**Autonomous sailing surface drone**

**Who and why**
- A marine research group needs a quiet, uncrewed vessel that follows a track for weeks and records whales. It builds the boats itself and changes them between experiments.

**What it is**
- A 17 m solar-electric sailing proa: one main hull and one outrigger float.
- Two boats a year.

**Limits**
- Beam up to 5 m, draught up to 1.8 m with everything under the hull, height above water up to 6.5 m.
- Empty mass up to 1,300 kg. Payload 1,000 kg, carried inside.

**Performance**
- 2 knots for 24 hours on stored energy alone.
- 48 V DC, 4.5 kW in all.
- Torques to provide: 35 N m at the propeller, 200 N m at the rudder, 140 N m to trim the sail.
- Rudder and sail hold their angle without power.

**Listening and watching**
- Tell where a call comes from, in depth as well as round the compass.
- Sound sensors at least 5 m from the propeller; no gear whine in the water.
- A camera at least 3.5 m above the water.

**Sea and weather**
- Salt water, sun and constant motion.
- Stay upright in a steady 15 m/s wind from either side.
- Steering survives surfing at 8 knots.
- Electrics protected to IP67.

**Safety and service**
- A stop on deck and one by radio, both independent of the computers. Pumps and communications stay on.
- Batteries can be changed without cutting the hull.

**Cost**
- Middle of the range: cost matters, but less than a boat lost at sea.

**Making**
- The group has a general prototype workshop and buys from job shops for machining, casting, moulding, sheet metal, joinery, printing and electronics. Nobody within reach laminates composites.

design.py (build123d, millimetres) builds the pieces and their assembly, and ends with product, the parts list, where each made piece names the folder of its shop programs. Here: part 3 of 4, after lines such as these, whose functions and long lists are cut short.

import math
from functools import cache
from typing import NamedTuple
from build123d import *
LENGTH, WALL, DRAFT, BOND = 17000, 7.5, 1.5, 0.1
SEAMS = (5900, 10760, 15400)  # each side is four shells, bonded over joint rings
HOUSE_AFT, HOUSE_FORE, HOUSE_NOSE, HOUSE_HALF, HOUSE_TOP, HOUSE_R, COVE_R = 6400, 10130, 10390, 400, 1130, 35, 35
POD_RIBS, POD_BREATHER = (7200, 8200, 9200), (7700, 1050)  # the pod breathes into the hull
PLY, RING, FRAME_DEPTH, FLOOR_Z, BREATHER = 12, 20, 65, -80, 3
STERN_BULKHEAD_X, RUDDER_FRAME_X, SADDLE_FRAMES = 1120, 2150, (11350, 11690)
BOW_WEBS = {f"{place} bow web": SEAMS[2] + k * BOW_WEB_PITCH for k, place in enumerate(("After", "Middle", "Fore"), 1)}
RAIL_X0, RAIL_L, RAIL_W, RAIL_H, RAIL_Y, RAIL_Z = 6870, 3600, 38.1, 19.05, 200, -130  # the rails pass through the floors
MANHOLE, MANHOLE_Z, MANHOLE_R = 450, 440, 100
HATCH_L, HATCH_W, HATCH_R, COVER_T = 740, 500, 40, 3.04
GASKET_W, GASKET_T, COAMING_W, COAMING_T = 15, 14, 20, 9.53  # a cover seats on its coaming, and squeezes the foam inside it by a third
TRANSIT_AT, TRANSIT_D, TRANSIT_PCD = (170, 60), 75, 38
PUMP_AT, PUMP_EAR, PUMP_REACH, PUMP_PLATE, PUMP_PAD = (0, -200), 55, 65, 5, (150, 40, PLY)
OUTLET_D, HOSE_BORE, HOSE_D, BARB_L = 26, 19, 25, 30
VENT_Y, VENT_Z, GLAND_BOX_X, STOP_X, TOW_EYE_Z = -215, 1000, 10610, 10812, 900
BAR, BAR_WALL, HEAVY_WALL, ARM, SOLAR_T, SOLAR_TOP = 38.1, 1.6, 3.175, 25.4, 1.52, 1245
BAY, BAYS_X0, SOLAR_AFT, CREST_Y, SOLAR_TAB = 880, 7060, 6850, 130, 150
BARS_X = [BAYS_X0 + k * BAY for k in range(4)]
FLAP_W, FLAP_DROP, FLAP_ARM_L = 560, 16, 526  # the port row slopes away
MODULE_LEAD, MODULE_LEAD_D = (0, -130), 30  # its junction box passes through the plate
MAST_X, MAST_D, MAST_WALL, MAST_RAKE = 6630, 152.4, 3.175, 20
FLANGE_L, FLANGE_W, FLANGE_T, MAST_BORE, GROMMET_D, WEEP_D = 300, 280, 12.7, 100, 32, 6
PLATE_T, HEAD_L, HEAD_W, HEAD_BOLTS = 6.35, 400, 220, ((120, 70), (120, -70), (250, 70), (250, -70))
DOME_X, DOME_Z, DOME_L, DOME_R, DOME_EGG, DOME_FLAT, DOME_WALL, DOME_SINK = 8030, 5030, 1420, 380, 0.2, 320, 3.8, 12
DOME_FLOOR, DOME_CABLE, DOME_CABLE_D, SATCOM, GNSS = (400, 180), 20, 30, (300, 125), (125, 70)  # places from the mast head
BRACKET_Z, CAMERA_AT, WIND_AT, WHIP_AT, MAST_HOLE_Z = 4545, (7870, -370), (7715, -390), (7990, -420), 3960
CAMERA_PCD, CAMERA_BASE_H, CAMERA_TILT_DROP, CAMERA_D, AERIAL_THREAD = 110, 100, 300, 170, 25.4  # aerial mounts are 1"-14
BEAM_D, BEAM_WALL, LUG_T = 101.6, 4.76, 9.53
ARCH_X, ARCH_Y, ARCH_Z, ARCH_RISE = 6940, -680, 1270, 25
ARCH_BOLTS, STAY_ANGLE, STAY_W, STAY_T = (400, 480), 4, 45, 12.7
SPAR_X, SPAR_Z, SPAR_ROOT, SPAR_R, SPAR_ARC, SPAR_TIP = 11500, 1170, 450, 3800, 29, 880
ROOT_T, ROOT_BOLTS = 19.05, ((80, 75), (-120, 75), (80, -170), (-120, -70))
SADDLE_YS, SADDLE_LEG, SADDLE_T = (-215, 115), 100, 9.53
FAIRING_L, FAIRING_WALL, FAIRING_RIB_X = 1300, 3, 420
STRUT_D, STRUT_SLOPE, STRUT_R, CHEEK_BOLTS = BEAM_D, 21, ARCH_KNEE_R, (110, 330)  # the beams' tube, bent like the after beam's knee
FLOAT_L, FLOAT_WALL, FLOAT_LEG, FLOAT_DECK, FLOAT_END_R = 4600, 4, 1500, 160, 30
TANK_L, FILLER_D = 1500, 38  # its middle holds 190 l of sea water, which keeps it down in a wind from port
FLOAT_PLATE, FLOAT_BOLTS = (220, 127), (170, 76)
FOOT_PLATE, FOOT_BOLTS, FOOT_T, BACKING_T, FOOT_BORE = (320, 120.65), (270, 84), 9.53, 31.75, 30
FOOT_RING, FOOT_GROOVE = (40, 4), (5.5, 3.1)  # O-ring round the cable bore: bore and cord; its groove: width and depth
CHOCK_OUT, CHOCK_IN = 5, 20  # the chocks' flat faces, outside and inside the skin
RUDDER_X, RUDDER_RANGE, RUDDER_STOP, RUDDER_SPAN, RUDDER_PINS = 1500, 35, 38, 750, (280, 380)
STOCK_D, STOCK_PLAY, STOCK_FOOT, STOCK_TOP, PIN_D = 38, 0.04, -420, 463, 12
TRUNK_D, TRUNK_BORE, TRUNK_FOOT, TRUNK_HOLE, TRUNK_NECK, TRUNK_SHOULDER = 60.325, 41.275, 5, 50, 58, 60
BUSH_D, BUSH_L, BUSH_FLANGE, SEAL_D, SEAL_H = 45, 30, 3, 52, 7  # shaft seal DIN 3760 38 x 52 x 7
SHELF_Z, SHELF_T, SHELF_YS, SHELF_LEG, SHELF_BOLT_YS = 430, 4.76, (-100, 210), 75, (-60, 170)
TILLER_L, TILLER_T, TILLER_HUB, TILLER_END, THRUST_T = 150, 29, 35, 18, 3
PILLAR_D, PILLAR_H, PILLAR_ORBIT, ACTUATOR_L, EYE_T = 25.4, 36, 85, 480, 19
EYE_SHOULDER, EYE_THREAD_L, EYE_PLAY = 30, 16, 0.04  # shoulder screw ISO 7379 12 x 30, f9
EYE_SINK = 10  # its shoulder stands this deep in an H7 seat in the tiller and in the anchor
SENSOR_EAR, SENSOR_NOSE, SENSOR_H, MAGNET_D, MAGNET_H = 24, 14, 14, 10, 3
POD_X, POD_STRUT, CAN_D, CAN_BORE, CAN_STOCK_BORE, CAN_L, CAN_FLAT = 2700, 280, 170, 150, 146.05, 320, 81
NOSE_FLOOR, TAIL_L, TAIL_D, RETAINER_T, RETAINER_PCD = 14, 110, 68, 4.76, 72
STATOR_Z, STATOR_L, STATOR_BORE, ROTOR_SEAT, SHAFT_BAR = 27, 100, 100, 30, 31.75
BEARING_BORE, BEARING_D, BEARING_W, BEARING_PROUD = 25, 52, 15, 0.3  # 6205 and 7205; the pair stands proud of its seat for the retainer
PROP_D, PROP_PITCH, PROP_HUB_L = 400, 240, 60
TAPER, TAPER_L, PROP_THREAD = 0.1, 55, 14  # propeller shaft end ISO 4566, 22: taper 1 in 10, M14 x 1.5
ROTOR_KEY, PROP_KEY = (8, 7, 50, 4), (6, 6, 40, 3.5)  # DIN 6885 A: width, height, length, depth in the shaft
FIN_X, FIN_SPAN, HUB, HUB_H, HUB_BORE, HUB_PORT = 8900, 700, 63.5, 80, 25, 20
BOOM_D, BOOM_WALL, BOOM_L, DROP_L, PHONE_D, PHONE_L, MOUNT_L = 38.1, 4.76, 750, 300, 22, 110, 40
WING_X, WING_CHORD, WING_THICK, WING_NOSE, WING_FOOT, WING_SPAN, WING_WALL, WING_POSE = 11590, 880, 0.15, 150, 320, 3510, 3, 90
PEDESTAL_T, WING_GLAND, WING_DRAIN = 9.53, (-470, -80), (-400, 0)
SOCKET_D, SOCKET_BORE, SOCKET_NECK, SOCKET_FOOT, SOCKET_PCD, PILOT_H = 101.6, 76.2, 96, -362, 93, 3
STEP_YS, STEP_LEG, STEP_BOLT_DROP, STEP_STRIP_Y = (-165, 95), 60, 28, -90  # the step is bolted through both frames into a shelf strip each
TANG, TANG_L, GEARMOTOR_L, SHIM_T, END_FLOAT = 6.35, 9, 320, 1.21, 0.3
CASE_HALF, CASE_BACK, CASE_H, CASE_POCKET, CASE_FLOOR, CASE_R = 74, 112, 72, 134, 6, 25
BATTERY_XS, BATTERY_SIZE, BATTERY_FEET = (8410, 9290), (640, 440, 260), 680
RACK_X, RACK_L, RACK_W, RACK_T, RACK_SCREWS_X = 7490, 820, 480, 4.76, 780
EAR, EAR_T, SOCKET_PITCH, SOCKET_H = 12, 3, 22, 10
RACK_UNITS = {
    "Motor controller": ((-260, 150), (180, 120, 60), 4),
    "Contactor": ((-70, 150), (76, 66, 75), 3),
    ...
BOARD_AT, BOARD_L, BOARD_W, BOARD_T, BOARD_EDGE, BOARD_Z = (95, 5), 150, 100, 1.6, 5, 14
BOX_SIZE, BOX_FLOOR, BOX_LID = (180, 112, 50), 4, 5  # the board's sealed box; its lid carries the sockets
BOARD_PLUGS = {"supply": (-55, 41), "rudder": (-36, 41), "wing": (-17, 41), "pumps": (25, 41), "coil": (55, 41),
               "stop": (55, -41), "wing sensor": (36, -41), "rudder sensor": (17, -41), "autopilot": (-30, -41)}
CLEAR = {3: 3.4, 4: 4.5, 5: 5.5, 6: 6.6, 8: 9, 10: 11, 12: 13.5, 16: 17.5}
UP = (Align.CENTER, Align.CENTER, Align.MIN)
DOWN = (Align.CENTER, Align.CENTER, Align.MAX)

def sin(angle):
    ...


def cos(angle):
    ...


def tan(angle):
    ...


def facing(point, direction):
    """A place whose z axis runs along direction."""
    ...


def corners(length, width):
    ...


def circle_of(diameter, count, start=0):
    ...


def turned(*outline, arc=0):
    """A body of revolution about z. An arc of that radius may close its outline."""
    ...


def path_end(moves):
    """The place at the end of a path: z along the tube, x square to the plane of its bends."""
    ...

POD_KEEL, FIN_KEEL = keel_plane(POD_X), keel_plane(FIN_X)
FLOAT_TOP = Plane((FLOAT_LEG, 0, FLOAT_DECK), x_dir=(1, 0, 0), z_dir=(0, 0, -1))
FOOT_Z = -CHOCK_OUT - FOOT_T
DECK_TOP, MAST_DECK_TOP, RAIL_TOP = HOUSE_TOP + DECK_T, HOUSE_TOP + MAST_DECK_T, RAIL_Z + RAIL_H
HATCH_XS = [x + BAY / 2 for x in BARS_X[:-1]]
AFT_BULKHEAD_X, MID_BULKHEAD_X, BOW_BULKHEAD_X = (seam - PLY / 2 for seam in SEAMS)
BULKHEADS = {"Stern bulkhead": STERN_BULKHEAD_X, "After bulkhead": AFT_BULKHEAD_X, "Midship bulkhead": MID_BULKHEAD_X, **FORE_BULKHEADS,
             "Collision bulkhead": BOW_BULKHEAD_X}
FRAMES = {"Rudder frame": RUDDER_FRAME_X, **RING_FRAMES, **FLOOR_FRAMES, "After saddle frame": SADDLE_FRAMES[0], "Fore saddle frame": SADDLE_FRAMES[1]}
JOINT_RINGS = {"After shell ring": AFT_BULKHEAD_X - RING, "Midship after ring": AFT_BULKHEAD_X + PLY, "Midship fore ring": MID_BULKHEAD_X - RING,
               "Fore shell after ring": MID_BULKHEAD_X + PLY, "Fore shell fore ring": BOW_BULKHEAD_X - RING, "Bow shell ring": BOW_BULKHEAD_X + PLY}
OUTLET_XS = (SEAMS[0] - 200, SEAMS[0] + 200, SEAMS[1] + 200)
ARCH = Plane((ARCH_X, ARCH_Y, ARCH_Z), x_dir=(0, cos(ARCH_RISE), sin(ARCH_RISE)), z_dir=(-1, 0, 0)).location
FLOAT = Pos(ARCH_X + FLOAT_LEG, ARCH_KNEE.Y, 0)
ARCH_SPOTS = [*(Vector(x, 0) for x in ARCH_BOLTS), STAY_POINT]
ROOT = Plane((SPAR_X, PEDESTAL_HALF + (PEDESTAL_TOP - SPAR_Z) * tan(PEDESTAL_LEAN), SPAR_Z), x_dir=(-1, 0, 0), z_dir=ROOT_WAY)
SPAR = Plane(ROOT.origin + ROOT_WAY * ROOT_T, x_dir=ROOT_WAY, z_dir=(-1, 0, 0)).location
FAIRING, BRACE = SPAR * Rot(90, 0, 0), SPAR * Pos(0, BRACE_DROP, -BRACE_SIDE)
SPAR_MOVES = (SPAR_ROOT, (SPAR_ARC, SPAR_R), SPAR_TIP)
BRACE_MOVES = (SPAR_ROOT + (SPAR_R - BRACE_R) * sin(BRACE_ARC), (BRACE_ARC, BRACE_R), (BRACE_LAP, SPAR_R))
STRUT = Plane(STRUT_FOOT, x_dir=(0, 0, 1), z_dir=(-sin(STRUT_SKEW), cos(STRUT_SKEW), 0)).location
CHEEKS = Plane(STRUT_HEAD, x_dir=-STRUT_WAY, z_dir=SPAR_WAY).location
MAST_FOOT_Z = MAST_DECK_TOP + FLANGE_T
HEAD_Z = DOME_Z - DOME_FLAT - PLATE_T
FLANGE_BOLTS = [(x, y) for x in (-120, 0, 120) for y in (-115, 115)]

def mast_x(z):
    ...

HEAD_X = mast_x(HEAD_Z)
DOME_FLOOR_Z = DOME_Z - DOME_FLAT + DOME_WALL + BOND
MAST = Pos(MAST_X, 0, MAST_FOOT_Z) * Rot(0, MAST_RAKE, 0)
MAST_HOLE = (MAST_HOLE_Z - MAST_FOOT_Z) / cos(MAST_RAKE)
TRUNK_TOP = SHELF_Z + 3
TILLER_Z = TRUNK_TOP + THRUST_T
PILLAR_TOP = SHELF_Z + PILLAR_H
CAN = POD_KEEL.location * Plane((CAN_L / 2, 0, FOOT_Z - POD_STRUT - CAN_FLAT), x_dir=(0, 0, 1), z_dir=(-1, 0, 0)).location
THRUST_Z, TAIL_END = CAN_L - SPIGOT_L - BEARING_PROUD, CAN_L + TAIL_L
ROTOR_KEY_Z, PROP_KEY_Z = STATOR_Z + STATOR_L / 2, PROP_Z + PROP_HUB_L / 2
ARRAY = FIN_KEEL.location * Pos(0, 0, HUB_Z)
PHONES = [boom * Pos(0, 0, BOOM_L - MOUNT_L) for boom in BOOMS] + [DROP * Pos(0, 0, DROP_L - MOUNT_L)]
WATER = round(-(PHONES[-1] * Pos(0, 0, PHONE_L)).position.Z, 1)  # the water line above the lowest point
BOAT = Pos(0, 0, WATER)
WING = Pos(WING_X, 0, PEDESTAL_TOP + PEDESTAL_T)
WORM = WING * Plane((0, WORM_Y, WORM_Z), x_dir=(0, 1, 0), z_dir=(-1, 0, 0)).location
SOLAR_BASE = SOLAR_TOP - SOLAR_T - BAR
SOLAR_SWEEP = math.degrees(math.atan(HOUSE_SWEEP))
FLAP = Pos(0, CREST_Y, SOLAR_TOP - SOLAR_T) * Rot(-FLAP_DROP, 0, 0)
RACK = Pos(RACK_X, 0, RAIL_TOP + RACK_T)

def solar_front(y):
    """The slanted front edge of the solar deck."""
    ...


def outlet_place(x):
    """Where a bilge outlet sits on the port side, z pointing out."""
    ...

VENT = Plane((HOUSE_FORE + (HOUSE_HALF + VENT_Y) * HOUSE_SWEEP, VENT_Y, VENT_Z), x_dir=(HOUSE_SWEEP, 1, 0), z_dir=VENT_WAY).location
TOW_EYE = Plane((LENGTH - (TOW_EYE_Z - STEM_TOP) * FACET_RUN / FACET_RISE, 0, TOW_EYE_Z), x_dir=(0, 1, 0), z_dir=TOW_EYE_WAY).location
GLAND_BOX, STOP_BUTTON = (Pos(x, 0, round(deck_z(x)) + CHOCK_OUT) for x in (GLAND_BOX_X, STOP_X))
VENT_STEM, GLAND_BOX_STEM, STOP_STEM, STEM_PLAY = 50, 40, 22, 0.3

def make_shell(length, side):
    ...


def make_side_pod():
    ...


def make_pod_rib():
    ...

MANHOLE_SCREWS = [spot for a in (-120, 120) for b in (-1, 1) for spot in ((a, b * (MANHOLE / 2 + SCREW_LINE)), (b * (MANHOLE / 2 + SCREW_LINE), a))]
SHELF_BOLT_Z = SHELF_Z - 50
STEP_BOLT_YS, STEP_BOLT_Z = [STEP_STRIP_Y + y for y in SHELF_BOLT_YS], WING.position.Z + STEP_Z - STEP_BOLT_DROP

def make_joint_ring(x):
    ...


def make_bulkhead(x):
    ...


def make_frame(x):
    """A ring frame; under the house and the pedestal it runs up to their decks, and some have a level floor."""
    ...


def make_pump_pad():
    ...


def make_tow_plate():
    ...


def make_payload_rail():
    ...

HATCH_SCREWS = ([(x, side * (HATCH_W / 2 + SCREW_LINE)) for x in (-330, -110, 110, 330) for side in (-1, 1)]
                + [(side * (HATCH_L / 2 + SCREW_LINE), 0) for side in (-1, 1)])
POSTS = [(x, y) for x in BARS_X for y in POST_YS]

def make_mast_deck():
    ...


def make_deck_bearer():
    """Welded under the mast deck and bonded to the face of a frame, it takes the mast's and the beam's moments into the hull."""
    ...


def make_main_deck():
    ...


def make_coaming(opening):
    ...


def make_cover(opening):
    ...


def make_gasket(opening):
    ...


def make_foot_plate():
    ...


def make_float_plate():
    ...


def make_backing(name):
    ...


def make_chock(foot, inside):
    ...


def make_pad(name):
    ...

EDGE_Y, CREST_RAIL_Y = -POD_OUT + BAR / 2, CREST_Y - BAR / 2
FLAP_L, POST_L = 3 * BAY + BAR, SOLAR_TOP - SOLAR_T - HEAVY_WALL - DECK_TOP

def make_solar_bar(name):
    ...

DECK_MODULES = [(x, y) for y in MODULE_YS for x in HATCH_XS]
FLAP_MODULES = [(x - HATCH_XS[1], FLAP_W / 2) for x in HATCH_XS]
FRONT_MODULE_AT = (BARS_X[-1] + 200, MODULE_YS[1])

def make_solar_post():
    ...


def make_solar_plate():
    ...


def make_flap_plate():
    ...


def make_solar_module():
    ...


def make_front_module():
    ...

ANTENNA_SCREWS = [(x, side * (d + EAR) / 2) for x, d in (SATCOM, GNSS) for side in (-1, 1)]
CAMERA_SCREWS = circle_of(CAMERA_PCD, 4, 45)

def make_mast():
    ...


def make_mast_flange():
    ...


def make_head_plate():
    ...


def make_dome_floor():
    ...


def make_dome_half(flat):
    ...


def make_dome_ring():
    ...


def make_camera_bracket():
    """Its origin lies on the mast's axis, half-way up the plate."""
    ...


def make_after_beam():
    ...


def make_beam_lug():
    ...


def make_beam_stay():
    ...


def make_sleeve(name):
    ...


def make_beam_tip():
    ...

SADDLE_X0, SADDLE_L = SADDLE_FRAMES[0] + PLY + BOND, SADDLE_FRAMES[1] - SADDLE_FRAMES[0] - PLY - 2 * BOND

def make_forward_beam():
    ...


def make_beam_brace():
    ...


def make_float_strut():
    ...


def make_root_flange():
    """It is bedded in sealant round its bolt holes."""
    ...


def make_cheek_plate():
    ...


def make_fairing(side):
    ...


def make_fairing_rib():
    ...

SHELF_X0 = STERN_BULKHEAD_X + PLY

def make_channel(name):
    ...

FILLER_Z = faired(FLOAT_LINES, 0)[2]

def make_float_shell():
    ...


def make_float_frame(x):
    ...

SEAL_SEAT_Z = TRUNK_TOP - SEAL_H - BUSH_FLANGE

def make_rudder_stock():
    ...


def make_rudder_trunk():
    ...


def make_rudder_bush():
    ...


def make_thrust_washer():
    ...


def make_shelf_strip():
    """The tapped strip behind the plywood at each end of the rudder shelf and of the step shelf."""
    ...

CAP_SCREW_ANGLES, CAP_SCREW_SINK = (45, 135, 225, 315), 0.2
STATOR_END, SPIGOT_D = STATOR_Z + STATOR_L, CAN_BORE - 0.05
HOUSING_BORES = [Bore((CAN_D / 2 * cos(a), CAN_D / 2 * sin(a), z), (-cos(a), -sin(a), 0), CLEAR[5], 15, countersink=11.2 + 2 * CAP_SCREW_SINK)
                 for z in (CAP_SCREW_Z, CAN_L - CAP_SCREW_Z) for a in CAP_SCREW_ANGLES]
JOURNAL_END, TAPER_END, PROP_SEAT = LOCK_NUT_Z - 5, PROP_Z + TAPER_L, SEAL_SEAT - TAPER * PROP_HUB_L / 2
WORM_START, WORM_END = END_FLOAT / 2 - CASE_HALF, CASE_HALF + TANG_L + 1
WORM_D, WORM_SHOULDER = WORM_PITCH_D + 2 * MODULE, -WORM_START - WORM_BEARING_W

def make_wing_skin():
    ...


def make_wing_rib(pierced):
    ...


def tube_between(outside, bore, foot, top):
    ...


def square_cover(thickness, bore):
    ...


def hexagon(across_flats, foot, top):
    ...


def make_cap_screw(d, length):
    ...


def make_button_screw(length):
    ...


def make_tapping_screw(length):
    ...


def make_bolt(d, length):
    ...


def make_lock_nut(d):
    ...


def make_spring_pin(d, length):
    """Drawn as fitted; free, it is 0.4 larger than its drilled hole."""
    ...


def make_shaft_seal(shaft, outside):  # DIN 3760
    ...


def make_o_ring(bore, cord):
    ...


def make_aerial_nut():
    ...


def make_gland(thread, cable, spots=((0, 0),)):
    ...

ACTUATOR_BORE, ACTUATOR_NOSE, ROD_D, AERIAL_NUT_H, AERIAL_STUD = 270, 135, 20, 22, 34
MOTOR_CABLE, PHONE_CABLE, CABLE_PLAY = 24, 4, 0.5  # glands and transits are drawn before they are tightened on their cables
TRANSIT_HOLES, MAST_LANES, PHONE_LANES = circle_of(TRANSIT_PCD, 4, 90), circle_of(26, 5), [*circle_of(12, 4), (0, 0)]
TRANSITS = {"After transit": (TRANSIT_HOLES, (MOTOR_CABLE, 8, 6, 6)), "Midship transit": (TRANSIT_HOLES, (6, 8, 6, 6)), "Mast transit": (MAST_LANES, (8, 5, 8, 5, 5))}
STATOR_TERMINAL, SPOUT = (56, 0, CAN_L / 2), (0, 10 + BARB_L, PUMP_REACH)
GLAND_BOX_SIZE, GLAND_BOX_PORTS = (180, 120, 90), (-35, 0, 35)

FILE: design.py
def make_stator():
    with BuildPart() as stator:
        add(tube_between(CAN_BORE + 0.08, STATOR_BORE, STATOR_Z, STATOR_END))
        with Locations((STATOR_TERMINAL[0], 0, STATOR_END)):
            Box(20, 40, CAN_L / 2 - STATOR_END + 15, align=(Align.CENTER, Align.CENTER, Align.MIN))
    return stator.part


def keyed(blank, key, seat, z, taper=0):
    """Cuts the bore and the keyway of a hub; seat is the bore at z."""
    with BuildPart() as hub:
        add(blank)
        with Locations((0, 0, z)):
            add(turned((0, -60), (seat + 60 * taper, -60), (seat - 60 * taper, 60), (0, 60)), mode=Mode.SUBTRACT)
            Box(seat / 2 - key[3] + key[1] + 0.3, key[0] + 0.04, 200, align=(Align.MIN, Align.CENTER, Align.CENTER), mode=Mode.SUBTRACT)
    return hub.part


def make_rotor():
    return keyed(tube_between(STATOR_BORE - 1.5, 0, STATOR_Z, STATOR_END), ROTOR_KEY, ROTOR_SEAT - 0.04, ROTOR_KEY_Z)


def make_propeller():
    def blade_section(radius, chord, thick):
        angle = math.degrees(math.atan(PROP_PITCH / (2 * math.pi * radius)))
        lens = Wire([Edge.make_three_point_arc((-side * chord / 2, 0), (0, side * thick / 2), (side * chord / 2, 0)) for side in (1, -1)])
        return Plane((radius, 0, PROP_HUB_L / 2), x_dir=(0, cos(angle), sin(angle)), z_dir=(1, 0, 0)).from_local_coords(lens)

    blade = Solid.make_loft([blade_section(*row) for row in ((18, 44, 12), (60, 85, 10), (110, 125, 7), (160, 112, 5), (190, 62, 3), (PROP_D / 2, 16, 2))])
    with BuildPart() as propeller:
        add(turned((0, 0), (TAIL_D - 2, 0), (54, PROP_HUB_L), (0, PROP_HUB_L)))
        with PolarLocations(0, 3, 60):
            add(blade)
    return keyed(propeller.part, PROP_KEY, PROP_SEAT, PROP_HUB_L / 2, TAPER)


def make_anode_nut():
    with BuildPart() as nut:
        add(turned((PROP_THREAD, 0), (52, 0), (44, 24), (26, 44), (0, 44), (0, 28), (PROP_THREAD, 28)))
        add(hexagon(19, 44, 54))
    return nut.part


def make_actuator_body():
    """Its rear eye is at the origin, and it points along -x."""
    with BuildPart() as body:
        Cylinder(14, EYE_T)
        Box(30, 24, EYE_T, align=(Align.MAX, Align.CENTER, Align.CENTER))
        with Locations((-60, 0, 28)):
            Box(70, 60, 112)
        with Locations(Plane.YZ.offset(-90)):
            Cylinder(22, ACTUATOR_L - ACTUATOR_NOSE - 90, align=DOWN)
            with Locations((0, 54)):
                Cylinder(27, 140, align=DOWN)
        with Locations(Plane.YZ.offset(ACTUATOR_NOSE - ACTUATOR_L)):
            Cylinder(ROD_D / 2 + 0.05, ACTUATOR_BORE, align=UP, mode=Mode.SUBTRACT)
        Cylinder(PIN_D / 2 + 0.05, EYE_T, mode=Mode.SUBTRACT)
    return body.part


def make_actuator_rod():
    with BuildPart() as rod:
        Cylinder(14, EYE_T)
        with Locations(Plane.YZ.offset(9.5)):
            Cylinder(ROD_D / 2 - 0.01, ACTUATOR_NOSE + ACTUATOR_BORE / 2 - 9.5, align=UP)
        Cylinder(PIN_D / 2 + 0.05, EYE_T, mode=Mode.SUBTRACT)
    return rod.part


def make_angle_sensor():
    with BuildPart() as sensor:
        with BuildSketch():
            SlotCenterToCenter(2 * SENSOR_EAR, 12)
            with GridLocations(2 * SENSOR_EAR, 0, 2, 1):
                Circle(CLEAR[4] / 2, mode=Mode.SUBTRACT)
        extrude(amount=EAR_T)
        add(turned((0, -6), (SENSOR_NOSE - 0.5, -6), (SENSOR_NOSE - 0.5, 0), (36, 0), (36, SENSOR_H, 1), (0, SENSOR_H)))
    return sensor.part


def make_gearmotor():
    with BuildPart() as motor:
        add(square_cover(16, 0))
        add(turned((0, 16), (52, 16), (52, 120), (56, 120), (56, GEARMOTOR_L, 4), (0, GEARMOTOR_L)))
        add(turned((0, 0), (40, 0), (40, 12), (12.1, 12), (12.1, 40), (0, 40)), mode=Mode.SUBTRACT)
    return motor.part


def make_gearmotor_shaft():
    with BuildPart() as shaft:
        add(turned((0, TANG_L + 1.5), (12, TANG_L + 1.5), (12, 39.9), (0, 39.9)))
        with Locations((0, 0, 1.5)):
            Box(10, TANG - 0.1, TANG_L, align=UP)
    return shaft.part


def make_camera_base():
    with BuildPart() as base:
        add(turned((0, 0), (140, 0), (140, -CAMERA_BASE_H, 6), (60.1, -CAMERA_BASE_H), (60.1, 30 - CAMERA_BASE_H), (0, 30 - CAMERA_BASE_H)))
        with Locations(CAMERA_SCREWS):
            Hole(6 / 2, 14)
    return base.part


def make_camera_yoke():
    """Its origin is on the tilt axis."""
    top = CAMERA_TILT_DROP - CAMERA_BASE_H
    with BuildPart() as yoke:
        with BuildSketch(Plane.XZ):
            Circle(55)
            Rectangle(110, top - 0.5, align=(Align.CENTER, Align.MIN))
        extrude(amount=CAMERA_D / 2 + 45, both=True)
        fillet(yoke.edges().filter_by(Axis.X).group_by(Axis.Z)[-1], 30)
        Box(120, CAMERA_D + 1, 2 * (top - 45), mode=Mode.SUBTRACT)
        with Locations((0, 0, top - 0.5)):
            Cylinder(30, 30.4, align=UP)
        with Locations(Plane.XZ):
            Cylinder(20.05, CAMERA_D + 40, mode=Mode.SUBTRACT)
    return yoke.part


def make_camera():
    with BuildPart() as camera:
        with Locations(Plane.YZ):
            add(turned((0, -115), (CAMERA_D, -115, 20), (CAMERA_D, 120, 4), (CAMERA_D - 24, 120), (CAMERA_D - 24, 105), (0, 105)))
        with Locations(Plane.XZ):
            Cylinder(20, CAMERA_D + 39.8)
    return camera.part


def make_wind_sensor():
    return turned((0, -AERIAL_STUD), (AERIAL_THREAD, -AERIAL_STUD), (AERIAL_THREAD, 0), (40, 0), (40, 70), (90, 95), (90, 130), (30, 130), (30, 145), (90, 145), (90, 175, 12), (0, 175))


def make_whip_aerial():
    return turned((0, -AERIAL_STUD), (AERIAL_THREAD, -AERIAL_STUD), (AERIAL_THREAD, 0), (34, 0), (34, 70), (20, 90), (9, 1000, 2), (0, 1000))


def make_antenna(diameter):
    with BuildPart() as antenna:
        with BuildSketch():
            SlotCenterToCenter(diameter + EAR, EAR, rotation=90)
            with GridLocations(0, diameter + EAR, 1, 2):
                Circle(CLEAR[5] / 2, mode=Mode.SUBTRACT)
        extrude(amount=EAR_T)
        add(turned((0, 0), (diameter, 0), (diameter, diameter, diameter / 4), (0, diameter)))
    return antenna.part


def make_hydrophone():
    return turned((0, -5), (PHONE_D + 4, -5, 1), (PHONE_D + 4, 0), (PHONE_D, 0), (PHONE_D, PHONE_L, 6), (0, PHONE_L))


def make_phone_mount():
    """Three ribs grip the tube, and the flange stops on its end."""
    seat = BOOM_D - 2 * BOOM_WALL + 0.3
    ribs = [point for z in (10, 20, 30) for point in ((seat, z - 5), (seat + 0.8, z), (seat, z))]
    return turned((PHONE_D - 0.4, 0), (seat, 0), *ribs, (seat, MOUNT_L), (BOOM_D, MOUNT_L), (BOOM_D, MOUNT_L + 4, 2), (PHONE_D - 0.4, MOUNT_L + 4))


def make_battery():
    with BuildPart() as battery:
        Box(*BATTERY_SIZE, align=UP)
        fillet(battery.edges().filter_by(Axis.Z), 12)
        with BuildSketch():
            Rectangle(BATTERY_FEET + 30, BATTERY_SIZE[1])
            with Locations(corners(BATTERY_FEET, 2 * RAIL_Y)):
                Circle(CLEAR[8] / 2, mode=Mode.SUBTRACT)
        extrude(amount=5)
        with Locations((*BATTERY_SOCKET, BATTERY_SIZE[2])):
            Cylinder(18, SOCKET_H, align=UP)
    return battery.part


BATTERY_SOCKET = (-260, 150)


def unit_sockets(name):
    """The sockets on top of a rack unit, in one or two rows."""
    _, (length, width, _), count = RACK_UNITS[name]
    columns = math.ceil(count / 2)
    return [((k % columns - (columns - 1) / 2) * min(2 * SOCKET_PITCH, length / columns), (0.25 - 0.5 * (k // columns)) * width) for k in range(count)]


def make_rack_unit(name):
    length, width, height = RACK_UNITS[name][1]
    with BuildPart() as unit:
        Box(length, width, height, align=UP)
        fillet(unit.edges().filter_by(Axis.Z), 6)
        with BuildSketch():
            RectangleRounded(length + 2 * EAR, width / 2, 3)
            with GridLocations(length + EAR, 0, 2, 1):
                Circle(CLEAR[4] / 2, mode=Mode.SUBTRACT)
        extrude(amount=EAR_T)
        with Locations([(x, y, height) for x, y in unit_sockets(name)]):
            Cylinder(15 if name == "Motor controller" else 10, SOCKET_H, align=UP)
    return unit.part


def make_bilge_pump():
    """Its back plate lies on z = 0, and y is up."""
    with BuildPart() as pump:
        with BuildSketch():
            SlotCenterToCenter(2 * PUMP_EAR, 30)
            with GridLocations(2 * PUMP_EAR, 0, 2, 1):
                Circle(CLEAR[5] / 2, mode=Mode.SUBTRACT)
        extrude(amount=PUMP_PLATE)
        Box(40, 30, PUMP_REACH, align=UP)
        with Locations(Plane((0, 0, PUMP_REACH), z_dir=(0, 1, 0))):
            add(turned((0, -95), (80, -95, 3), (80, -55), (66, -45), (66, 10, 4), (HOSE_BORE, 10), (HOSE_BORE, SPOUT[1]), (0, SPOUT[1])))
    return pump.part


def make_mast_grommet():
    return turned((24, -12), (GROMMET_D - STEM_PLAY, -12, 0.5), (GROMMET_D - STEM_PLAY, 0), (56, 0), (56, 4, 2), (24, 4))


def make_bilge_outlet():
    stem, bore = OUTLET_D - STEM_PLAY, HOSE_BORE - 4
    return turned((bore, -20 - BARB_L), (HOSE_BORE, -20 - BARB_L, 0.5), (HOSE_BORE, -20), (stem, -20, 0.5), (stem, 0), (50, 0), (50, 4, 2), (bore, 4))


def make_tank_filler():
    return turned((0, -15), (FILLER_D - STEM_PLAY, -15, 0.5), (FILLER_D - STEM_PLAY, 0), (64, 0), (64, 5, 2), (0, 5))


def make_transit(name):
    with BuildPart() as transit:
        add(turned((0, -PLY - 20), (TRANSIT_D - STEM_PLAY, -PLY - 20, 1), (TRANSIT_D - STEM_PLAY, 0), (TRANSIT_D + 20, 0), (TRANSIT_D + 20, 6, 1), (0, 6)))
        for spot, cable in zip(*TRANSITS[name]):
            with Locations(spot):
                Hole((cable + CABLE_PLAY) / 2)
    return transit.part


def make_vent():
    return turned((VENT_STEM - 8, -20), (VENT_STEM - STEM_PLAY, -20, 0.5), (VENT_STEM - STEM_PLAY, 0), (120, 0), (120, 8), (90, 14), (90, 60), (130, 60), (130, 170, 35),
                  (0, 170), (0, 50), (VENT_STEM - 8, 50))


def make_gland_box():
    with BuildPart() as box:
        Box(*GLAND_BOX_SIZE, align=UP)
        fillet(box.edges().filter_by_position(Axis.Z, 1, 1000), 12)
        add(turned((0, -20), (GLAND_BOX_STEM - STEM_PLAY, -20, 0.5), (GLAND_BOX_STEM - STEM_PLAY, 0), (0, 0)))
        with Locations(Plane.YZ.offset(-GLAND_BOX_SIZE[0] / 2)), Locations([(y, GLAND_BOX_SIZE[2] / 2) for y in GLAND_BOX_PORTS]):
            Cylinder(10, 15, align=DOWN)
    return box.part


def make_stop_button():
    return turned((0, -40), (STOP_STEM - STEM_PLAY, -40, 0.5), (STOP_STEM - STEM_PLAY, 0), (70, 0), (70, 55, 5), (24, 55), (24, 66), (60, 66), (60, 85, 10), (0, 85))


def make_tow_eye():  # DIN 580
    with BuildPart() as eye:
        add(turned((0, -27), (16, -27, 1), (16, 0), (35, 0), (28, 10), (0, 10)))
        with Locations(Plane.YZ), Locations((0, 31)):
            Torus(24.5, 7)
    return eye.part


# ---- Cable runs, in boat coordinates

def run(d, *route, finish="black rubber", last="hull"):
    """A cable along straight legs, with a bend of four diameters' radius at each corner."""
    points = [Vector(point) + Vector(0, 0, WATER) for point in route]
    ways = [(b - a).normalized() for a, b in zip(points, points[1:])]
    lengths = [(b - a).length for a, b in zip(points, points[1:])]
    through = [(points[0], ways[0])]
    for k, corner in enumerate(points[1:-1]):
        room = min(lengths[k] * (0.48 if k else 0.9), lengths[k + 1] * (0.48 if k + 2 < len(lengths) else 0.9))
        cut = min(room, max(2 * d, 4 * d * tan(ways[k].get_angle(ways[k + 1]) / 2)))
        through += [(corner - ways[k] * cut, ways[k]), (corner + ways[k + 1] * cut, ways[k + 1])]
    through.append((points[-1], ways[-1]))
    bodies = ["hull"] * (len(through) - 1) + [last]
    return {"d": d, "finish": finish, "through": [[body, rounded(point), rounded(way, 4)] for body, (point, way) in zip(bodies, through)]}


def rounded(vector, digits=2):
    return [round(value, digits) for value in Vector(vector)]


def spot(place, *point):
    return (place * Pos(*point)).position


def socket(name, k):
    """The mouth of a rack unit's socket, or of the board's plug k."""
    if name == "Board":
        return spot(RACK * Pos(BOARD_AT), *BOARD_PLUGS[k], BOX_SIZE[2] + BOX_LID + SOCKET_H)
    return spot(RACK * Pos(RACK_UNITS[name][0]), *unit_sockets(name)[k], RACK_UNITS[name][1][2] + SOCKET_H)


def above(point, z):
    return Vector(point.X, point.Y, z)


def jumper(d, start, end, z):
    start, end = socket(*start), socket(*end)
    return run(d, start, above(start, z), above(end, z), end)


def through_transit(start, x, bore):
    """From a socket up, along the port side and through the bulkhead at x."""
    start, way = socket(*start), 1 if x > RACK_X else -1
    y, z = TRANSIT_AT[0] + TRANSIT_HOLES[bore][0], TRANSIT_AT[1] + TRANSIT_HOLES[bore][1]
    lane = Vector(RACK_X + way * 430, 262 + 10 * bore, 200 + 12 * bore)
    lanes = [lane, Vector(x - 600, lane.Y, lane.Z)] if way > 0 else [lane]
    return [start, above(start, lane.Z), *lanes, (x - way * 300, y, z), (x + way * 200, y, z)]


def down_the_mast(k, end):
    """From inside the mast, through its foot, to a socket."""
    (x, y), end = MAST_LANES[k], socket(*end)
    return [(mast_x(MAST_HOLE_Z - 300) + x, y, MAST_HOLE_Z - 300), (mast_x(MAST_FOOT_Z + 40) + x, y, MAST_FOOT_Z + 40), (MAST_X + x, y, MAST_FOOT_Z + 5),
            (MAST_X + x, y, 420 + 12 * k), above(end, 420 + 12 * k), end]


def from_the_dome(d, k, antenna, end):
    x, y, z = HEAD_X + antenna[0] - antenna[1] / 2, 6 - 12 * k, DOME_FLOOR_Z + LUG_T + (90 if antenna == SATCOM else 35)
    return run(d, (x, y, z), (HEAD_X + DOME_CABLE, y, z), (HEAD_X + DOME_CABLE, y, HEAD_Z - 40), *down_the_mast(k, end))


def from_the_bracket(d, k, start, end):
    x, z = circle_of(12, 3)[k - 2]
    return run(d, *start, spot(MAST, x, -MAST_D / 2 - 90, MAST_HOLE + z), spot(MAST, x, -15 + 12 * (k - 2), MAST_HOLE + z), *down_the_mast(k, end))


def from_hydrophone(k):
    x, y = PHONE_LANES[k]
    end, lane = socket("Recorder", k), Vector(FIN_X + 14 * k, -290, 30 + 8 * k)
    start = [spot(PHONES[k], 0, 0, -5)] + ([spot(ARRAY, x, y, -4)] if k < 4 else [])
    return run(PHONE_CABLE, *start, spot(FIN_KEEL.location, x, y, 130 + 7 * k), above(lane, -185), lane, (end.X, lane.Y, lane.Z), above(end, lane.Z), end)


def solar_string(leads, z, port):
    """Links the modules of one row, and leads forward to the gland box."""
    aside, box = Vector(7, 0, 0), spot(GLAND_BOX, -GLAND_BOX_SIZE[0] / 2 - 15, port, GLAND_BOX_SIZE[2] / 2)
    links = [run(6, a + aside, above(a + aside, z), above(b - aside, z), b - aside) for a, b in zip(leads, leads[1:])]
    last = leads[-1] + aside
    return [*links, run(6, last, above(last, z), (HOUSE_FORE + 60, last.Y * 0.8, z), (HOUSE_NOSE + 60, 2 * port, z), box - Vector(55, 0, 0), box)]


def pump_place(k):
    x, way = ((AFT_BULKHEAD_X, -1), (AFT_BULKHEAD_X + PLY, 1), (MID_BULKHEAD_X + PLY, 1))[k]
    return Plane((x + way * PUMP_PAD[2], *PUMP_AT), x_dir=(0, way, 0), z_dir=(way, 0, 0)).location


def pump_lead(k):
    return [spot(pump_place(k), 0, 60, PUMP_REACH + 24), spot(pump_place(k), 0, 10, PUMP_REACH + 24)]


def bilge_hose(k):
    outlet = outlet_place(OUTLET_XS[k])
    return run(HOSE_D, spot(pump_place(k), SPOUT), spot(pump_place(k), 0, 620, PUMP_REACH), spot(outlet, 0, 0, -200) + Vector(0, 0, 250),
               spot(outlet, 0, 0, -200), spot(outlet, 0, 0, -20 - BARB_L), finish="white plastic")

def cables():
    top, batteries = RAIL_TOP + BATTERY_SIZE[2] + SOCKET_H, [Vector(x + BATTERY_SOCKET[0], BATTERY_SOCKET[1]) for x in BATTERY_XS]
    deck = [spot(Pos(x, y, SOLAR_TOP), *MODULE_LEAD, -12) for x, y in (*DECK_MODULES, FRONT_MODULE_AT)]
    flap = [spot(Pos(HATCH_XS[1], 0, 0) * FLAP * Pos(x, y, SOLAR_T), *MODULE_LEAD, -12) for x, y in FLAP_MODULES]
    solar, pumps, sensor_z = socket("Solar controller", 0), socket("Board", "pumps"), PILLAR_TOP + SHELF_T + SENSOR_H / 2
    actuator, motor_end = (RUDDER_X + ACTUATOR_L - 60, TILLER_L, PILLAR_TOP + EYE_T / 2 + 84), spot(WORM, 0, 0, CASE_HALF + GEARMOTOR_L)
    studs = BRACKET_Z + LUG_T - AERIAL_STUD
    return [
        # 48 V
        *[run(18, above(battery, top), above(battery, 290 + 30 * k), above(socket("Fuse box", 4 - k), 290 + 30 * k), socket("Fuse box", 4 - k))
          for k, battery in enumerate(batteries)],
        jumper(18, ("Fuse box", 0), ("Contactor", 0), 70), jumper(18, ("Contactor", 1), ("Motor controller", 1), 70),
        run(MOTOR_CABLE, *through_transit(("Motor controller", 0), SEAMS[0], 0), (POD_X + 500, 60, 150), spot(POD_KEEL.location, 0, 0, 270),
            spot(CAN, STATOR_TERMINAL[0] + 10, 0, CAN_L / 2), finish="orange rubber"),
        *solar_string(deck[:3], 1170, GLAND_BOX_PORTS[0]), *solar_string(deck[3:], 1170, GLAND_BOX_PORTS[1]), *solar_string(flap, 1158, GLAND_BOX_PORTS[2]),
        run(12, spot(GLAND_BOX, 0, 0, -20), (GLAND_BOX_X, 0, 600), above(solar, 600), solar),
        jumper(10, ("Solar controller", 1), ("Fuse box", 9), 20), jumper(8, ("Fuse box", 5), ("Drive converter", 0), 110),
        jumper(8, ("Fuse box", 6), ("Electronics converter", 0), 10),
        # 24 V
        jumper(8, ("Drive converter", 1), ("Board", "supply"), 30),
        jumper(5, ("Board", "coil"), ("Radio", 2), 20), jumper(5, ("Radio", 1), ("Contactor", 2), 45),
        run(8, *through_transit(("Board", "rudder"), SEAMS[0], 1), (RUDDER_FRAME_X + 500, TILLER_L, 640), (actuator[0], TILLER_L, 640), actuator, last="actuator"),
        run(6, *through_transit(("Board", "rudder sensor"), SEAMS[0], 2), (RUDDER_FRAME_X + 500, -40, sensor_z + 40), (RUDDER_X + 200, -70, sensor_z + 40),
            (RUDDER_X, -70, sensor_z), (RUDDER_X, -18, sensor_z)),
        run(6, *through_transit(("Board", "pumps"), SEAMS[0], 3), *pump_lead(0)),
        run(6, pumps + Vector(7, 0, 0), above(pumps + Vector(7, 0, 0), 160), (SEAMS[0] + 400, 60, 160), *pump_lead(1)),
        run(6, *through_transit(("Board", "pumps"), SEAMS[1], 3), *pump_lead(2)),
        run(8, *through_transit(("Board", "wing"), SEAMS[1], 1), spot(WING, *WING_GLAND, -900), spot(WING, *WING_GLAND, 110),
            motor_end + Vector(-36, 0, 68), motor_end + Vector(-36, 0, 0), motor_end),
        run(6, *through_transit(("Board", "wing sensor"), SEAMS[1], 2), (WING_X, 0, 300), spot(WING, 0, 0, SOCKET_FOOT - SHELF_T - SENSOR_H)),
        run(6, *through_transit(("Board", "stop"), SEAMS[1], 0), (STOP_X + 150, 80, 600), spot(STOP_BUTTON, 0, 0, -200), spot(STOP_BUTTON, 0, 0, -40)),
        # 12 V and signals
        *[jumper(6, ("Electronics converter", k + 1), end, 130 + 10 * k)
          for k, end in enumerate((("Autopilot", 0), ("Recorder", 5), ("Mission computer", 0), ("Radio", 0)))],
        jumper(5, ("Autopilot", 1), ("Board", "autopilot"), 0), jumper(5, ("Autopilot", 2), ("Motor controller", 2), 180),
        jumper(5, ("Autopilot", 3), ("Mission computer", 1), 55), jumper(5, ("Recorder", 6), ("Mission computer", 3), 0),
        jumper(5, ("Mission computer", 5), ("Radio", 3), 0),
        *[from_hydrophone(k) for k in range(5)],
        from_the_dome(8, 0, SATCOM, ("Radio", 4)), from_the_dome(5, 1, GNSS, ("Autopilot", 4)),
        from_the_bracket(8, 2, [(*CAMERA_AT, BRACKET_Z), (*CAMERA_AT, BRACKET_Z + 70), (CAMERA_AT[0] - 260, -230, BRACKET_Z + 70),
                                (CAMERA_AT[0] - 260, -230, MAST_HOLE_Z + 150)], ("Mission computer", 2)),
        from_the_bracket(5, 3, [(*WIND_AT, studs), (*WIND_AT, BRACKET_Z - 70), (WIND_AT[0] - 110, -215, BRACKET_Z - 120),
                                (WIND_AT[0] - 110, -215, MAST_HOLE_Z + 150)], ("Mission computer", 4)),
        from_the_bracket(5, 4, [(*WHIP_AT, studs), (*WHIP_AT, BRACKET_Z - 70), (WHIP_AT[0], -150, BRACKET_Z - 70),
                                (mast_x(BRACKET_Z - 250), -110, BRACKET_Z - 250), (mast_x(MAST_HOLE_Z + 150), -190, MAST_HOLE_Z + 150)], ("Radio", 5)),
        *[bilge_hose(k) for k in range(3)]]


FLIP, OVER = Rot(180, 0, 0), Rot(0, 180, 0)


def across(x):
    """The place of a frame that begins at x."""
    return BOAT * Plane.YZ.offset(x).location


if __name__ == "__main__":
    rudder, can, wing, worm, rack = (BOAT * place for place in (Pos(RUDDER_X, 0, 0), CAN, WING, WORM, RACK))
    sail, tail, head = wing * Rot(0, 0, -WING_POSE), can * Pos(0, 0, CAN_L) * OVER, BOAT * Pos(HEAD_X, 0, HEAD_Z)
    pod_foot, fin_foot, arch, spar, root = (BOAT * place for place in (POD_KEEL.location, FIN_KEEL.location, ARCH, SPAR, ROOT.location))
    feet, floats = (pod_foot, fin_foot), [BOAT * FLOAT * Rot(0, 0, angle) for angle in (0, 180)]
    legs = [half * FLOAT_TOP.location for half in floats]
    manholes = [across(AFT_BULKHEAD_X + PLY) * Pos(0, MANHOLE_Z), across(MID_BULKHEAD_X) * Pos(0, MANHOLE_Z) * OVER]
    hatches, flap = [BOAT * Pos(x, 0, DECK_TOP) for x in HATCH_XS], BOAT * Pos(HATCH_XS[1], 0, 0) * FLAP
    bars, bridge, cup = BOAT * Pos(0, 0, SOLAR_BASE + BAR / 2), rudder * Pos(0, 0, PILLAR_TOP + SHELF_T), wing * Pos(0, 0, SOCKET_FOOT - SHELF_T) * FLIP
    camera, board = BOAT * Pos(*CAMERA_AT, BRACKET_Z), rack * Pos(*BOARD_AT, BOARD_Z)
    eyes = [rudder * Pos(x, TILLER_L, z + EYE_SHOULDER - EYE_SINK) for x, z in ((0, TILLER_Z + TILLER_T), (ACTUATOR_L, PILLAR_TOP))]
    shelf_bolts = [BOAT * facing((x, y, SHELF_BOLT_Z), (way, 0, 0)) for x, way in ((SHELF_X0 + SHELF_T, 1), (RUDDER_FRAME_X - SHELF_T, -1)) for y in SHELF_BOLT_YS]
    shelf_bolts += [BOAT * facing((x, y, STEP_BOLT_Z), (way, 0, 0)) for x, way in ((SADDLE_X0 + SHELF_T, 1), (SADDLE_X0 + SADDLE_L - SHELF_T, -1)) for y in STEP_BOLT_YS]
    strips = [across(x) * Pos(0, SHELF_BOLT_Z) for x in (STERN_BULKHEAD_X - LUG_T, RUDDER_FRAME_X + PLY)]
    strips += [across(x) * Pos(STEP_STRIP_Y, STEP_BOLT_Z) for x in (SADDLE_FRAMES[0] - LUG_T, SADDLE_FRAMES[1] + PLY)]
    pumps, beam_sides = [BOAT * pump_place(k) for k in range(3)], [ARCH_X - BEAM_D / 2 - BOND - STAY_T, ARCH_X + BEAM_D / 2 + BOND]
    arch_bolts = [arch * Pos(point.X, point.Y, BEAM_D / 2 + BOND + STAY_T) for point in ARCH_SPOTS]
    cheek_bolts = [BOAT * CHEEKS * Pos(x, 0, STRUT_D / 2 + BOND + LUG_T) for x in CHEEK_BOLTS]
    cap_screws = [can * facing(Vector(bore.start) + Vector(bore.way) * CAP_SCREW_SINK, -Vector(bore.way)) for bore in HOUSING_BORES]
    worm_bearings, thrust_bearings = [worm * Pos(0, 0, z) for z in (WORM_START, WORM_SHOULDER)], [can * Pos(0, 0, THRUST_Z + k * BEARING_W) for k in (0, 1)]
    outlets, bearer_frames = [BOAT * outlet_place(x) for x in OUTLET_XS], ("Mast frame", "Beam frame")
    pod_rib, rib, skin, float_shell, blade_pin = make_pod_rib(), make_wing_rib(True), make_wing_skin(), make_float_shell(), make_spring_pin(PIN_D, 50)

    assembly = Compound(children=[
        BOAT * make_shell("after", -1),  # Starboard after shell-1
        BOAT * make_shell("midship", -1),  # Starboard midship shell-1
        BOAT * make_shell("fore", -1),  # Starboard fore shell-1
        BOAT * make_shell("bow", -1),  # Starboard bow shell-1
        BOAT * make_shell("after", 1),  # Port after shell-1
        BOAT * make_shell("midship", 1),  # Port midship shell-1
        BOAT * make_shell("fore", 1),  # Port fore shell-1
        BOAT * make_shell("bow", 1),  # Port bow shell-1
        BOAT * make_side_pod(),  # Side pod-1
        *[across(x) * pod_rib for x in POD_RIBS],  # Pod rib
        across(BULKHEADS["Stern bulkhead"]) * make_bulkhead(BULKHEADS["Stern bulkhead"]),  # Stern bulkhead-1
        across(BULKHEADS["After bulkhead"]) * make_bulkhead(BULKHEADS["After bulkhead"]),  # After bulkhead-1
        across(BULKHEADS["Midship bulkhead"]) * make_bulkhead(BULKHEADS["Midship bulkhead"]),  # Midship bulkhead-1
        across(BULKHEADS["Wing bulkhead"]) * make_bulkhead(BULKHEADS["Wing bulkhead"]),  # Wing bulkhead-1
        across(BULKHEADS["Fore bulkhead"]) * make_bulkhead(BULKHEADS["Fore bulkhead"]),  # Fore bulkhead-1
        across(BULKHEADS["Collision bulkhead"]) * make_bulkhead(BULKHEADS["Collision bulkhead"]),  # Collision bulkhead-1
        across(BOW_WEBS["After bow web"]) * make_bulkhead(BOW_WEBS["After bow web"]),  # After bow web-1
        across(BOW_WEBS["Middle bow web"]) * make_bulkhead(BOW_WEBS["Middle bow web"]),  # Middle bow web-1
        across(BOW_WEBS["Fore bow web"]) * make_bulkhead(BOW_WEBS["Fore bow web"]),  # Fore bow web-1
        across(JOINT_RINGS["After shell ring"]) * make_joint_ring(JOINT_RINGS["After shell ring"]),  # After shell ring-1
        across(JOINT_RINGS["Midship after ring"]) * make_joint_ring(JOINT_RINGS["Midship after ring"]),  # Midship after ring-1
        across(JOINT_RINGS["Midship fore ring"]) * make_joint_ring(JOINT_RINGS["Midship fore ring"]),  # Midship fore ring-1
        across(JOINT_RINGS["Fore shell after ring"]) * make_joint_ring(JOINT_RINGS["Fore shell after ring"]),  # Fore shell after ring-1
        across(JOINT_RINGS["Fore shell fore ring"]) * make_joint_ring(JOINT_RINGS["Fore shell fore ring"]),  # Fore shell fore ring-1
        across(JOINT_RINGS["Bow shell ring"]) * make_joint_ring(JOINT_RINGS["Bow shell ring"]),  # Bow shell ring-1
        across(FRAMES["Rudder frame"]) * make_frame(FRAMES["Rudder frame"]),  # Rudder frame-1
        across(FRAMES["Motor frame"]) * make_frame(FRAMES["Motor frame"]),  # Motor frame-1
        across(FRAMES["After frame"]) * make_frame(FRAMES["After frame"]),  # After frame-1
        across(FRAMES["Mast frame"]) * make_frame(FRAMES["Mast frame"]),  # Mast frame-1
        across(FRAMES["Beam frame"]) * make_frame(FRAMES["Beam frame"]),  # Beam frame-1
        across(FRAMES["Rack frame"]) * make_frame(FRAMES["Rack frame"]),  # Rack frame-1
        across(FRAMES["Battery frame"]) * make_frame(FRAMES["Battery frame"]),  # Battery frame-1
        across(FRAMES["Payload frame"]) * make_frame(FRAMES["Payload frame"]),  # Payload frame-1
        across(FRAMES["Bay frame"]) * make_frame(FRAMES["Bay frame"]),  # Bay frame-1
        across(FRAMES["Rail end frame"]) * make_frame(FRAMES["Rail end frame"]),  # Rail end frame-1
        across(FRAMES["After saddle frame"]) * make_frame(FRAMES["After saddle frame"]),  # After saddle frame-1
        across(FRAMES["Fore saddle frame"]) * make_frame(FRAMES["Fore saddle frame"]),  # Fore saddle frame-1
        across(FRAMES["Fore frame"]) * make_frame(FRAMES["Fore frame"]),  # Fore frame-1
        across(FRAMES["Bow frame"]) * make_frame(FRAMES["Bow frame"]),  # Bow frame-1
        *[BOAT * Pos(RAIL_X0, side * RAIL_Y, RAIL_Z) * make_payload_rail() for side in (-1, 1)],  # Payload rail
        *[place * make_coaming("Manhole") for place in manholes],  # Manhole coaming
        *[place * Pos(0, 0, (COAMING_T - GASKET_T) / 2) * make_gasket("Manhole") for place in manholes],  # Manhole gasket
        *[place * Pos(0, 0, COAMING_T) * make_cover("Manhole") for place in manholes],  # Manhole cover
        *[place * Pos(x, y, COAMING_T + COVER_T) * make_button_screw(12) for place in manholes for x, y in MANHOLE_SCREWS],  # Manhole screw
        across(AFT_BULKHEAD_X + PLY) * Pos(TRANSIT_AT) * make_transit("After transit"),  # After transit-1
        across(MID_BULKHEAD_X + PLY) * Pos(TRANSIT_AT) * make_transit("Midship transit"),  # Midship transit-1
        *[place * Pos(0, 0, -PUMP_PAD[2]) * make_pump_pad() for place in pumps],  # Pump pad
        *[place * make_bilge_pump() for place in pumps],  # Bilge pump
        *[place * Pos(side * PUMP_EAR, 0, PUMP_PLATE) * make_tapping_screw(16) for place in pumps for side in (-1, 1)],  # Pump screw
        *[place * Pos(0, 0, 0.1) * make_bilge_outlet() for place in outlets],  # Bilge outlet
        BOAT * VENT * make_vent(),  # Vent-1
        BOAT * GLAND_BOX * make_pad("Box pad"),  # Box pad-1
        BOAT * STOP_BUTTON * make_pad("Button pad"),  # Button pad-1
        BOAT * GLAND_BOX * make_gland_box(),  # Gland box-1
        BOAT * STOP_BUTTON * make_stop_button(),  # Stop button-1
        BOAT * TOW_EYE * make_tow_eye(),  # Tow eye-1
        BOAT * TOW_EYE * Pos(0, 0, -WALL - BOND) * Rot(90, 0, 0) * make_tow_plate(),  # Tow plate-1
        BOAT * Pos(0, 0, HOUSE_TOP) * make_mast_deck(),  # Mast deck-1
        *[across(FRAMES[name] + PLY + BOND) * Pos(0, HOUSE_TOP) * make_deck_bearer() for name in bearer_frames],  # Deck bearer
        BOAT * Pos(MAST_X, 0, MAST_DECK_TOP) * make_transit("Mast transit"),  # Mast transit-1
        BOAT * Pos(0, 0, HOUSE_TOP) * make_main_deck(),  # Main deck-1
        *[place * make_coaming("Hatch") for place in hatches],  # Hatch coaming
        *[place * Pos(0, 0, (COAMING_T - GASKET_T) / 2) * make_gasket("Hatch") for place in hatches],  # Hatch gasket
        *[place * Pos(0, 0, COAMING_T) * make_cover("Hatch") for place in hatches],  # Hatch cover
        *[place * Pos(x, y, COAMING_T + COVER_T) * make_button_screw(12) for place in hatches for x, y in HATCH_SCREWS],  # Hatch screw
        bars * Pos(SOLAR_AFT, EDGE_Y) * make_solar_bar("Edge rail"),  # Edge rail-1
        bars * Pos(BAYS_X0 - BAR / 2, CREST_RAIL_Y) * make_solar_bar("Crest rail"),  # Crest rail-1
        *[bars * Pos(x, EDGE_Y + BAR / 2) * Rot(0, 0, 90) * make_solar_bar("Cross bar") for x in BARS_X],  # Cross bar
        bars * Pos(solar_front(EDGE_Y + BAR / 2) - BAR / 2 / cos(SOLAR_SWEEP), EDGE_Y + BAR / 2) * Rot(0, 0, 90 - SOLAR_SWEEP) * make_solar_bar("Front bar"),  # Front bar-1
        *[flap * Pos(x - HATCH_XS[1], ARM / 2 * tan(FLAP_DROP), -ARM / 2) * Rot(0, 0, 90) * Rot(-90, 0, 0) * make_solar_bar("Flap arm") for x in BARS_X],  # Flap arm
        flap * Pos(-FLAP_L / 2, ARM / 2 * tan(FLAP_DROP) + FLAP_ARM_L + ARM / 2, -ARM / 2) * make_solar_bar("Flap rail"),  # Flap rail-1
        BOAT * Pos(0, 0, SOLAR_TOP - SOLAR_T) * make_solar_plate(),  # Solar plate-1
        flap * make_flap_plate(),  # Flap plate-1
        *[place * make_solar_module() for place in (*(BOAT * Pos(x, y, SOLAR_TOP) for x, y in DECK_MODULES), *(flap * Pos(x, y, SOLAR_T) for x, y in FLAP_MODULES))],  # Solar module
        BOAT * Pos(0, 0, SOLAR_TOP) * make_front_module(),  # Front module-1
        *[BOAT * Pos(x, y, DECK_TOP) * make_solar_post() for x, y in POSTS],  # Solar post
        *[BOAT * Pos(x, y, SOLAR_TOP) * make_cap_screw(8, 20) for x, y in POSTS],  # Solar screw
        BOAT * Pos(MAST_X, 0, MAST_DECK_TOP) * make_mast_flange(),  # Mast flange-1
        *[BOAT * Pos(MAST_X + x, y, MAST_FOOT_Z) * make_cap_screw(10, 25) for x, y in FLANGE_BOLTS],  # Mast screw, thread lock
        BOAT * MAST * make_mast(),  # Mast-1
        BOAT * MAST * facing((0, -MAST_D / 2, MAST_HOLE), (0, -1, 0)) * make_mast_grommet(),  # Mast grommet-1
        head * make_head_plate(),  # Head plate-1
        *[head * Pos(x, y) * FLIP * make_cap_screw(8, 20) for x, y in HEAD_BOLTS],  # Dome screw
        BOAT * Pos(DOME_X, 0, DOME_Z) * FLIP * make_dome_half(True),  # Lower dome-1
        BOAT * Pos(DOME_X, 0, DOME_Z - PLY / 2) * make_dome_ring(),  # Dome ring-1
        BOAT * Pos(HEAD_X, 0, DOME_FLOOR_Z) * make_dome_floor(),  # Dome floor-1
        BOAT * Pos(HEAD_X + SATCOM[0], 0, DOME_FLOOR_Z + LUG_T) * make_antenna(SATCOM[1]),  # Satellite antenna-1
        BOAT * Pos(HEAD_X + GNSS[0], 0, DOME_FLOOR_Z + LUG_T) * make_antenna(GNSS[1]),  # Position antenna-1
        *[BOAT * Pos(HEAD_X + x, y, DOME_FLOOR_Z + LUG_T + EAR_T) * make_cap_screw(5, 12) for x, y in ANTENNA_SCREWS],  # Antenna screw
        BOAT * Pos(mast_x(BRACKET_Z + LUG_T / 2), 0, BRACKET_Z + LUG_T / 2) * make_camera_bracket(),  # Camera bracket-1
        BOAT * Pos(*WIND_AT, BRACKET_Z + LUG_T) * make_wind_sensor(),  # Wind sensor-1
        BOAT * Pos(*WHIP_AT, BRACKET_Z + LUG_T) * make_whip_aerial(),  # Whip aerial-1
        *[BOAT * Pos(*place, BRACKET_Z) * FLIP * make_aerial_nut() for place in (WIND_AT, WHIP_AT)],  # Aerial nut
        camera * make_camera_base(),  # Camera base-1
        camera * Pos(0, 0, -CAMERA_TILT_DROP) * make_camera_yoke(),  # Camera yoke-1
        camera * Pos(0, 0, -CAMERA_TILT_DROP) * make_camera(),  # Camera-1
        *[camera * Pos(x, y, LUG_T) * make_cap_screw(6, 20) for x, y in CAMERA_SCREWS],  # Camera screw
        BOAT * Pos(DOME_X, 0, DOME_Z) * make_dome_half(False),  # Upper dome-1
        arch * make_after_beam(),  # After beam-1
        *[place * FLIP * make_sleeve("Beam sleeve") for place in (*(bolt * Pos(0, 0, -STAY_T) for bolt in arch_bolts), *(bolt * Pos(0, 0, -LUG_T) for bolt in cheek_bolts))],  # Beam sleeve
        *[across(x) * Pos(0, MAST_DECK_TOP) * make_beam_lug() for x in beam_sides],  # Beam lug
        *[across(x) * Pos(0, MAST_DECK_TOP) * make_beam_stay() for x in beam_sides],  # Beam stay
        *[place * make_bolt(16, 150) for place in arch_bolts],  # Lug bolt
        *[place * Pos(0, 0, -BEAM_D - 2 * (BOND + STAY_T)) * FLIP * make_lock_nut(16) for place in arch_bolts],  # Lug nut
        root * make_root_flange(),  # Root flange-1
        spar * make_forward_beam(),  # Forward beam-1
        BOAT * BRACE * make_beam_brace(),  # Beam brace-1
        *[place * make_beam_tip() for place in (arch * Rot(0, -90, 0), spar * path_end(SPAR_MOVES), BOAT * BRACE * path_end(BRACE_MOVES))],  # Beam tip
        BOAT * FAIRING * make_fairing(1),  # After fairing-1
        BOAT * FAIRING * make_fairing(-1),  # Forward fairing-1
        *[BOAT * FAIRING * Plane.YZ.offset(FAIRING_RIB_X + PLY / 2).location * Rot(0, angle, 0) * Pos(0, 0, -PLY / 2) * make_fairing_rib() for angle in (0, 180)],  # Fairing rib
        root * Pos(SPAR_X - SADDLE_X0 - SADDLE_L, 0, -WALL - BOND) * make_channel("Beam saddle"),  # Beam saddle-1
        *[root * Pos(x, y, -WALL - BOND - SADDLE_T) * FLIP * make_bolt(16, 35) for x, y in ROOT_BOLTS],  # Root bolt, nylon patch
        *[BOAT * CHEEKS * Pos(0, 0, z) * make_cheek_plate() for z in (-STRUT_D / 2 - BOND - LUG_T, STRUT_D / 2 + BOND)],  # Cheek plate
        *[place * make_bolt(16, 150) for place in cheek_bolts],  # Cheek bolt
        *[place * Pos(0, 0, -STRUT_D - 2 * (BOND + LUG_T)) * FLIP * make_lock_nut(16) for place in cheek_bolts],  # Cheek nut
        BOAT * STRUT * make_float_strut(),  # Float strut-1
        *[half * float_shell for half in floats],  # Float shell
        *[half * Plane.YZ.offset(TANK_L / 2).location * make_float_frame(TANK_L / 2) for half in floats],  # Float bulkhead
        floats[0] * Pos(0, 0, FILLER_Z) * make_tank_filler(),  # Tank filler-1
        *[half * Plane.YZ.offset(FLOAT_LEG).location * make_float_frame(FLOAT_LEG) for half in floats],  # Float frame
        *[leg * Pos(0, 0, FOOT_Z) * make_float_plate() for leg in legs],  # Float plate
        *[leg * make_chock("Float", False) for leg in legs],  # Float outer chock
        *[leg * make_chock("Float", True) for leg in legs],  # Float inner chock
        *[leg * Pos(0, 0, CHOCK_IN) * make_backing("Float backing") for leg in legs],  # Float backing
        *[leg * Pos(x, y, FOOT_Z) * FLIP * make_bolt(12, 50) for leg in legs for x, y in corners(*FLOAT_BOLTS)],  # Float bolt, nylon patch
        pod_foot * make_chock("Pod", False),  # Pod outer chock-1
        pod_foot * make_chock("Pod", True),  # Pod inner chock-1
        fin_foot * make_chock("Fin", False),  # Fin outer chock-1
        fin_foot * make_chock("Fin", True),  # Fin inner chock-1
        *[foot * Pos(0, 0, FOOT_Z) * make_foot_plate() for foot in feet],  # Foot plate
        *[foot * Pos(0, 0, CHOCK_IN) * make_backing("Backing plate") for foot in feet],  # Backing plate
        *[foot * Pos(x, y, FOOT_Z) * FLIP * make_bolt(12, 50) for foot in feet for x, y in corners(*FOOT_BOLTS)],  # Foot bolt, nylon patch
        *[foot * Pos(0, 0, -CHOCK_OUT - FOOT_GROOVE[1] / 2) * make_o_ring(*FOOT_RING) for foot in feet],  # Foot O-ring
        pod_foot * Pos(0, 0, CHOCK_IN + BACKING_T) * make_gland(32, MOTOR_CABLE),  # Motor gland-1
        fin_foot * Pos(0, 0, CHOCK_IN + BACKING_T) * make_gland(32, PHONE_CABLE, PHONE_LANES),  # Array gland-1
        wing * Pos(WING_GLAND) * make_gland(20, 8),  # Wing gland-1
        BOAT * Pos(SHELF_X0, 0, SHELF_Z) * make_channel("Rudder shelf"),  # Rudder shelf-1
        *[place * make_bolt(8, 25) for place in shelf_bolts],  # Shelf bolt, thread lock
        *[place * make_shelf_strip() for place in strips],  # Shelf strip
        rudder * Pos(0, 0, TRUNK_SHOULDER) * make_pad("Trunk pad"),  # Trunk pad-1
        rudder * make_rudder_trunk(),  # Rudder trunk-1
        *[rudder * place * make_rudder_bush() for place in (Pos(0, 0, TRUNK_FOOT), Pos(0, 0, SEAL_SEAT_Z) * FLIP)],  # Rudder bush
        rudder * Pos(0, 0, TRUNK_TOP - SEAL_H) * make_shaft_seal(STOCK_D, SEAL_D),  # Rudder seal-1
        rudder * Pos(0, 0, TRUNK_TOP) * make_thrust_washer(),  # Thrust washer-1
        rudder * make_rudder_stock(),  # Rudder stock-1
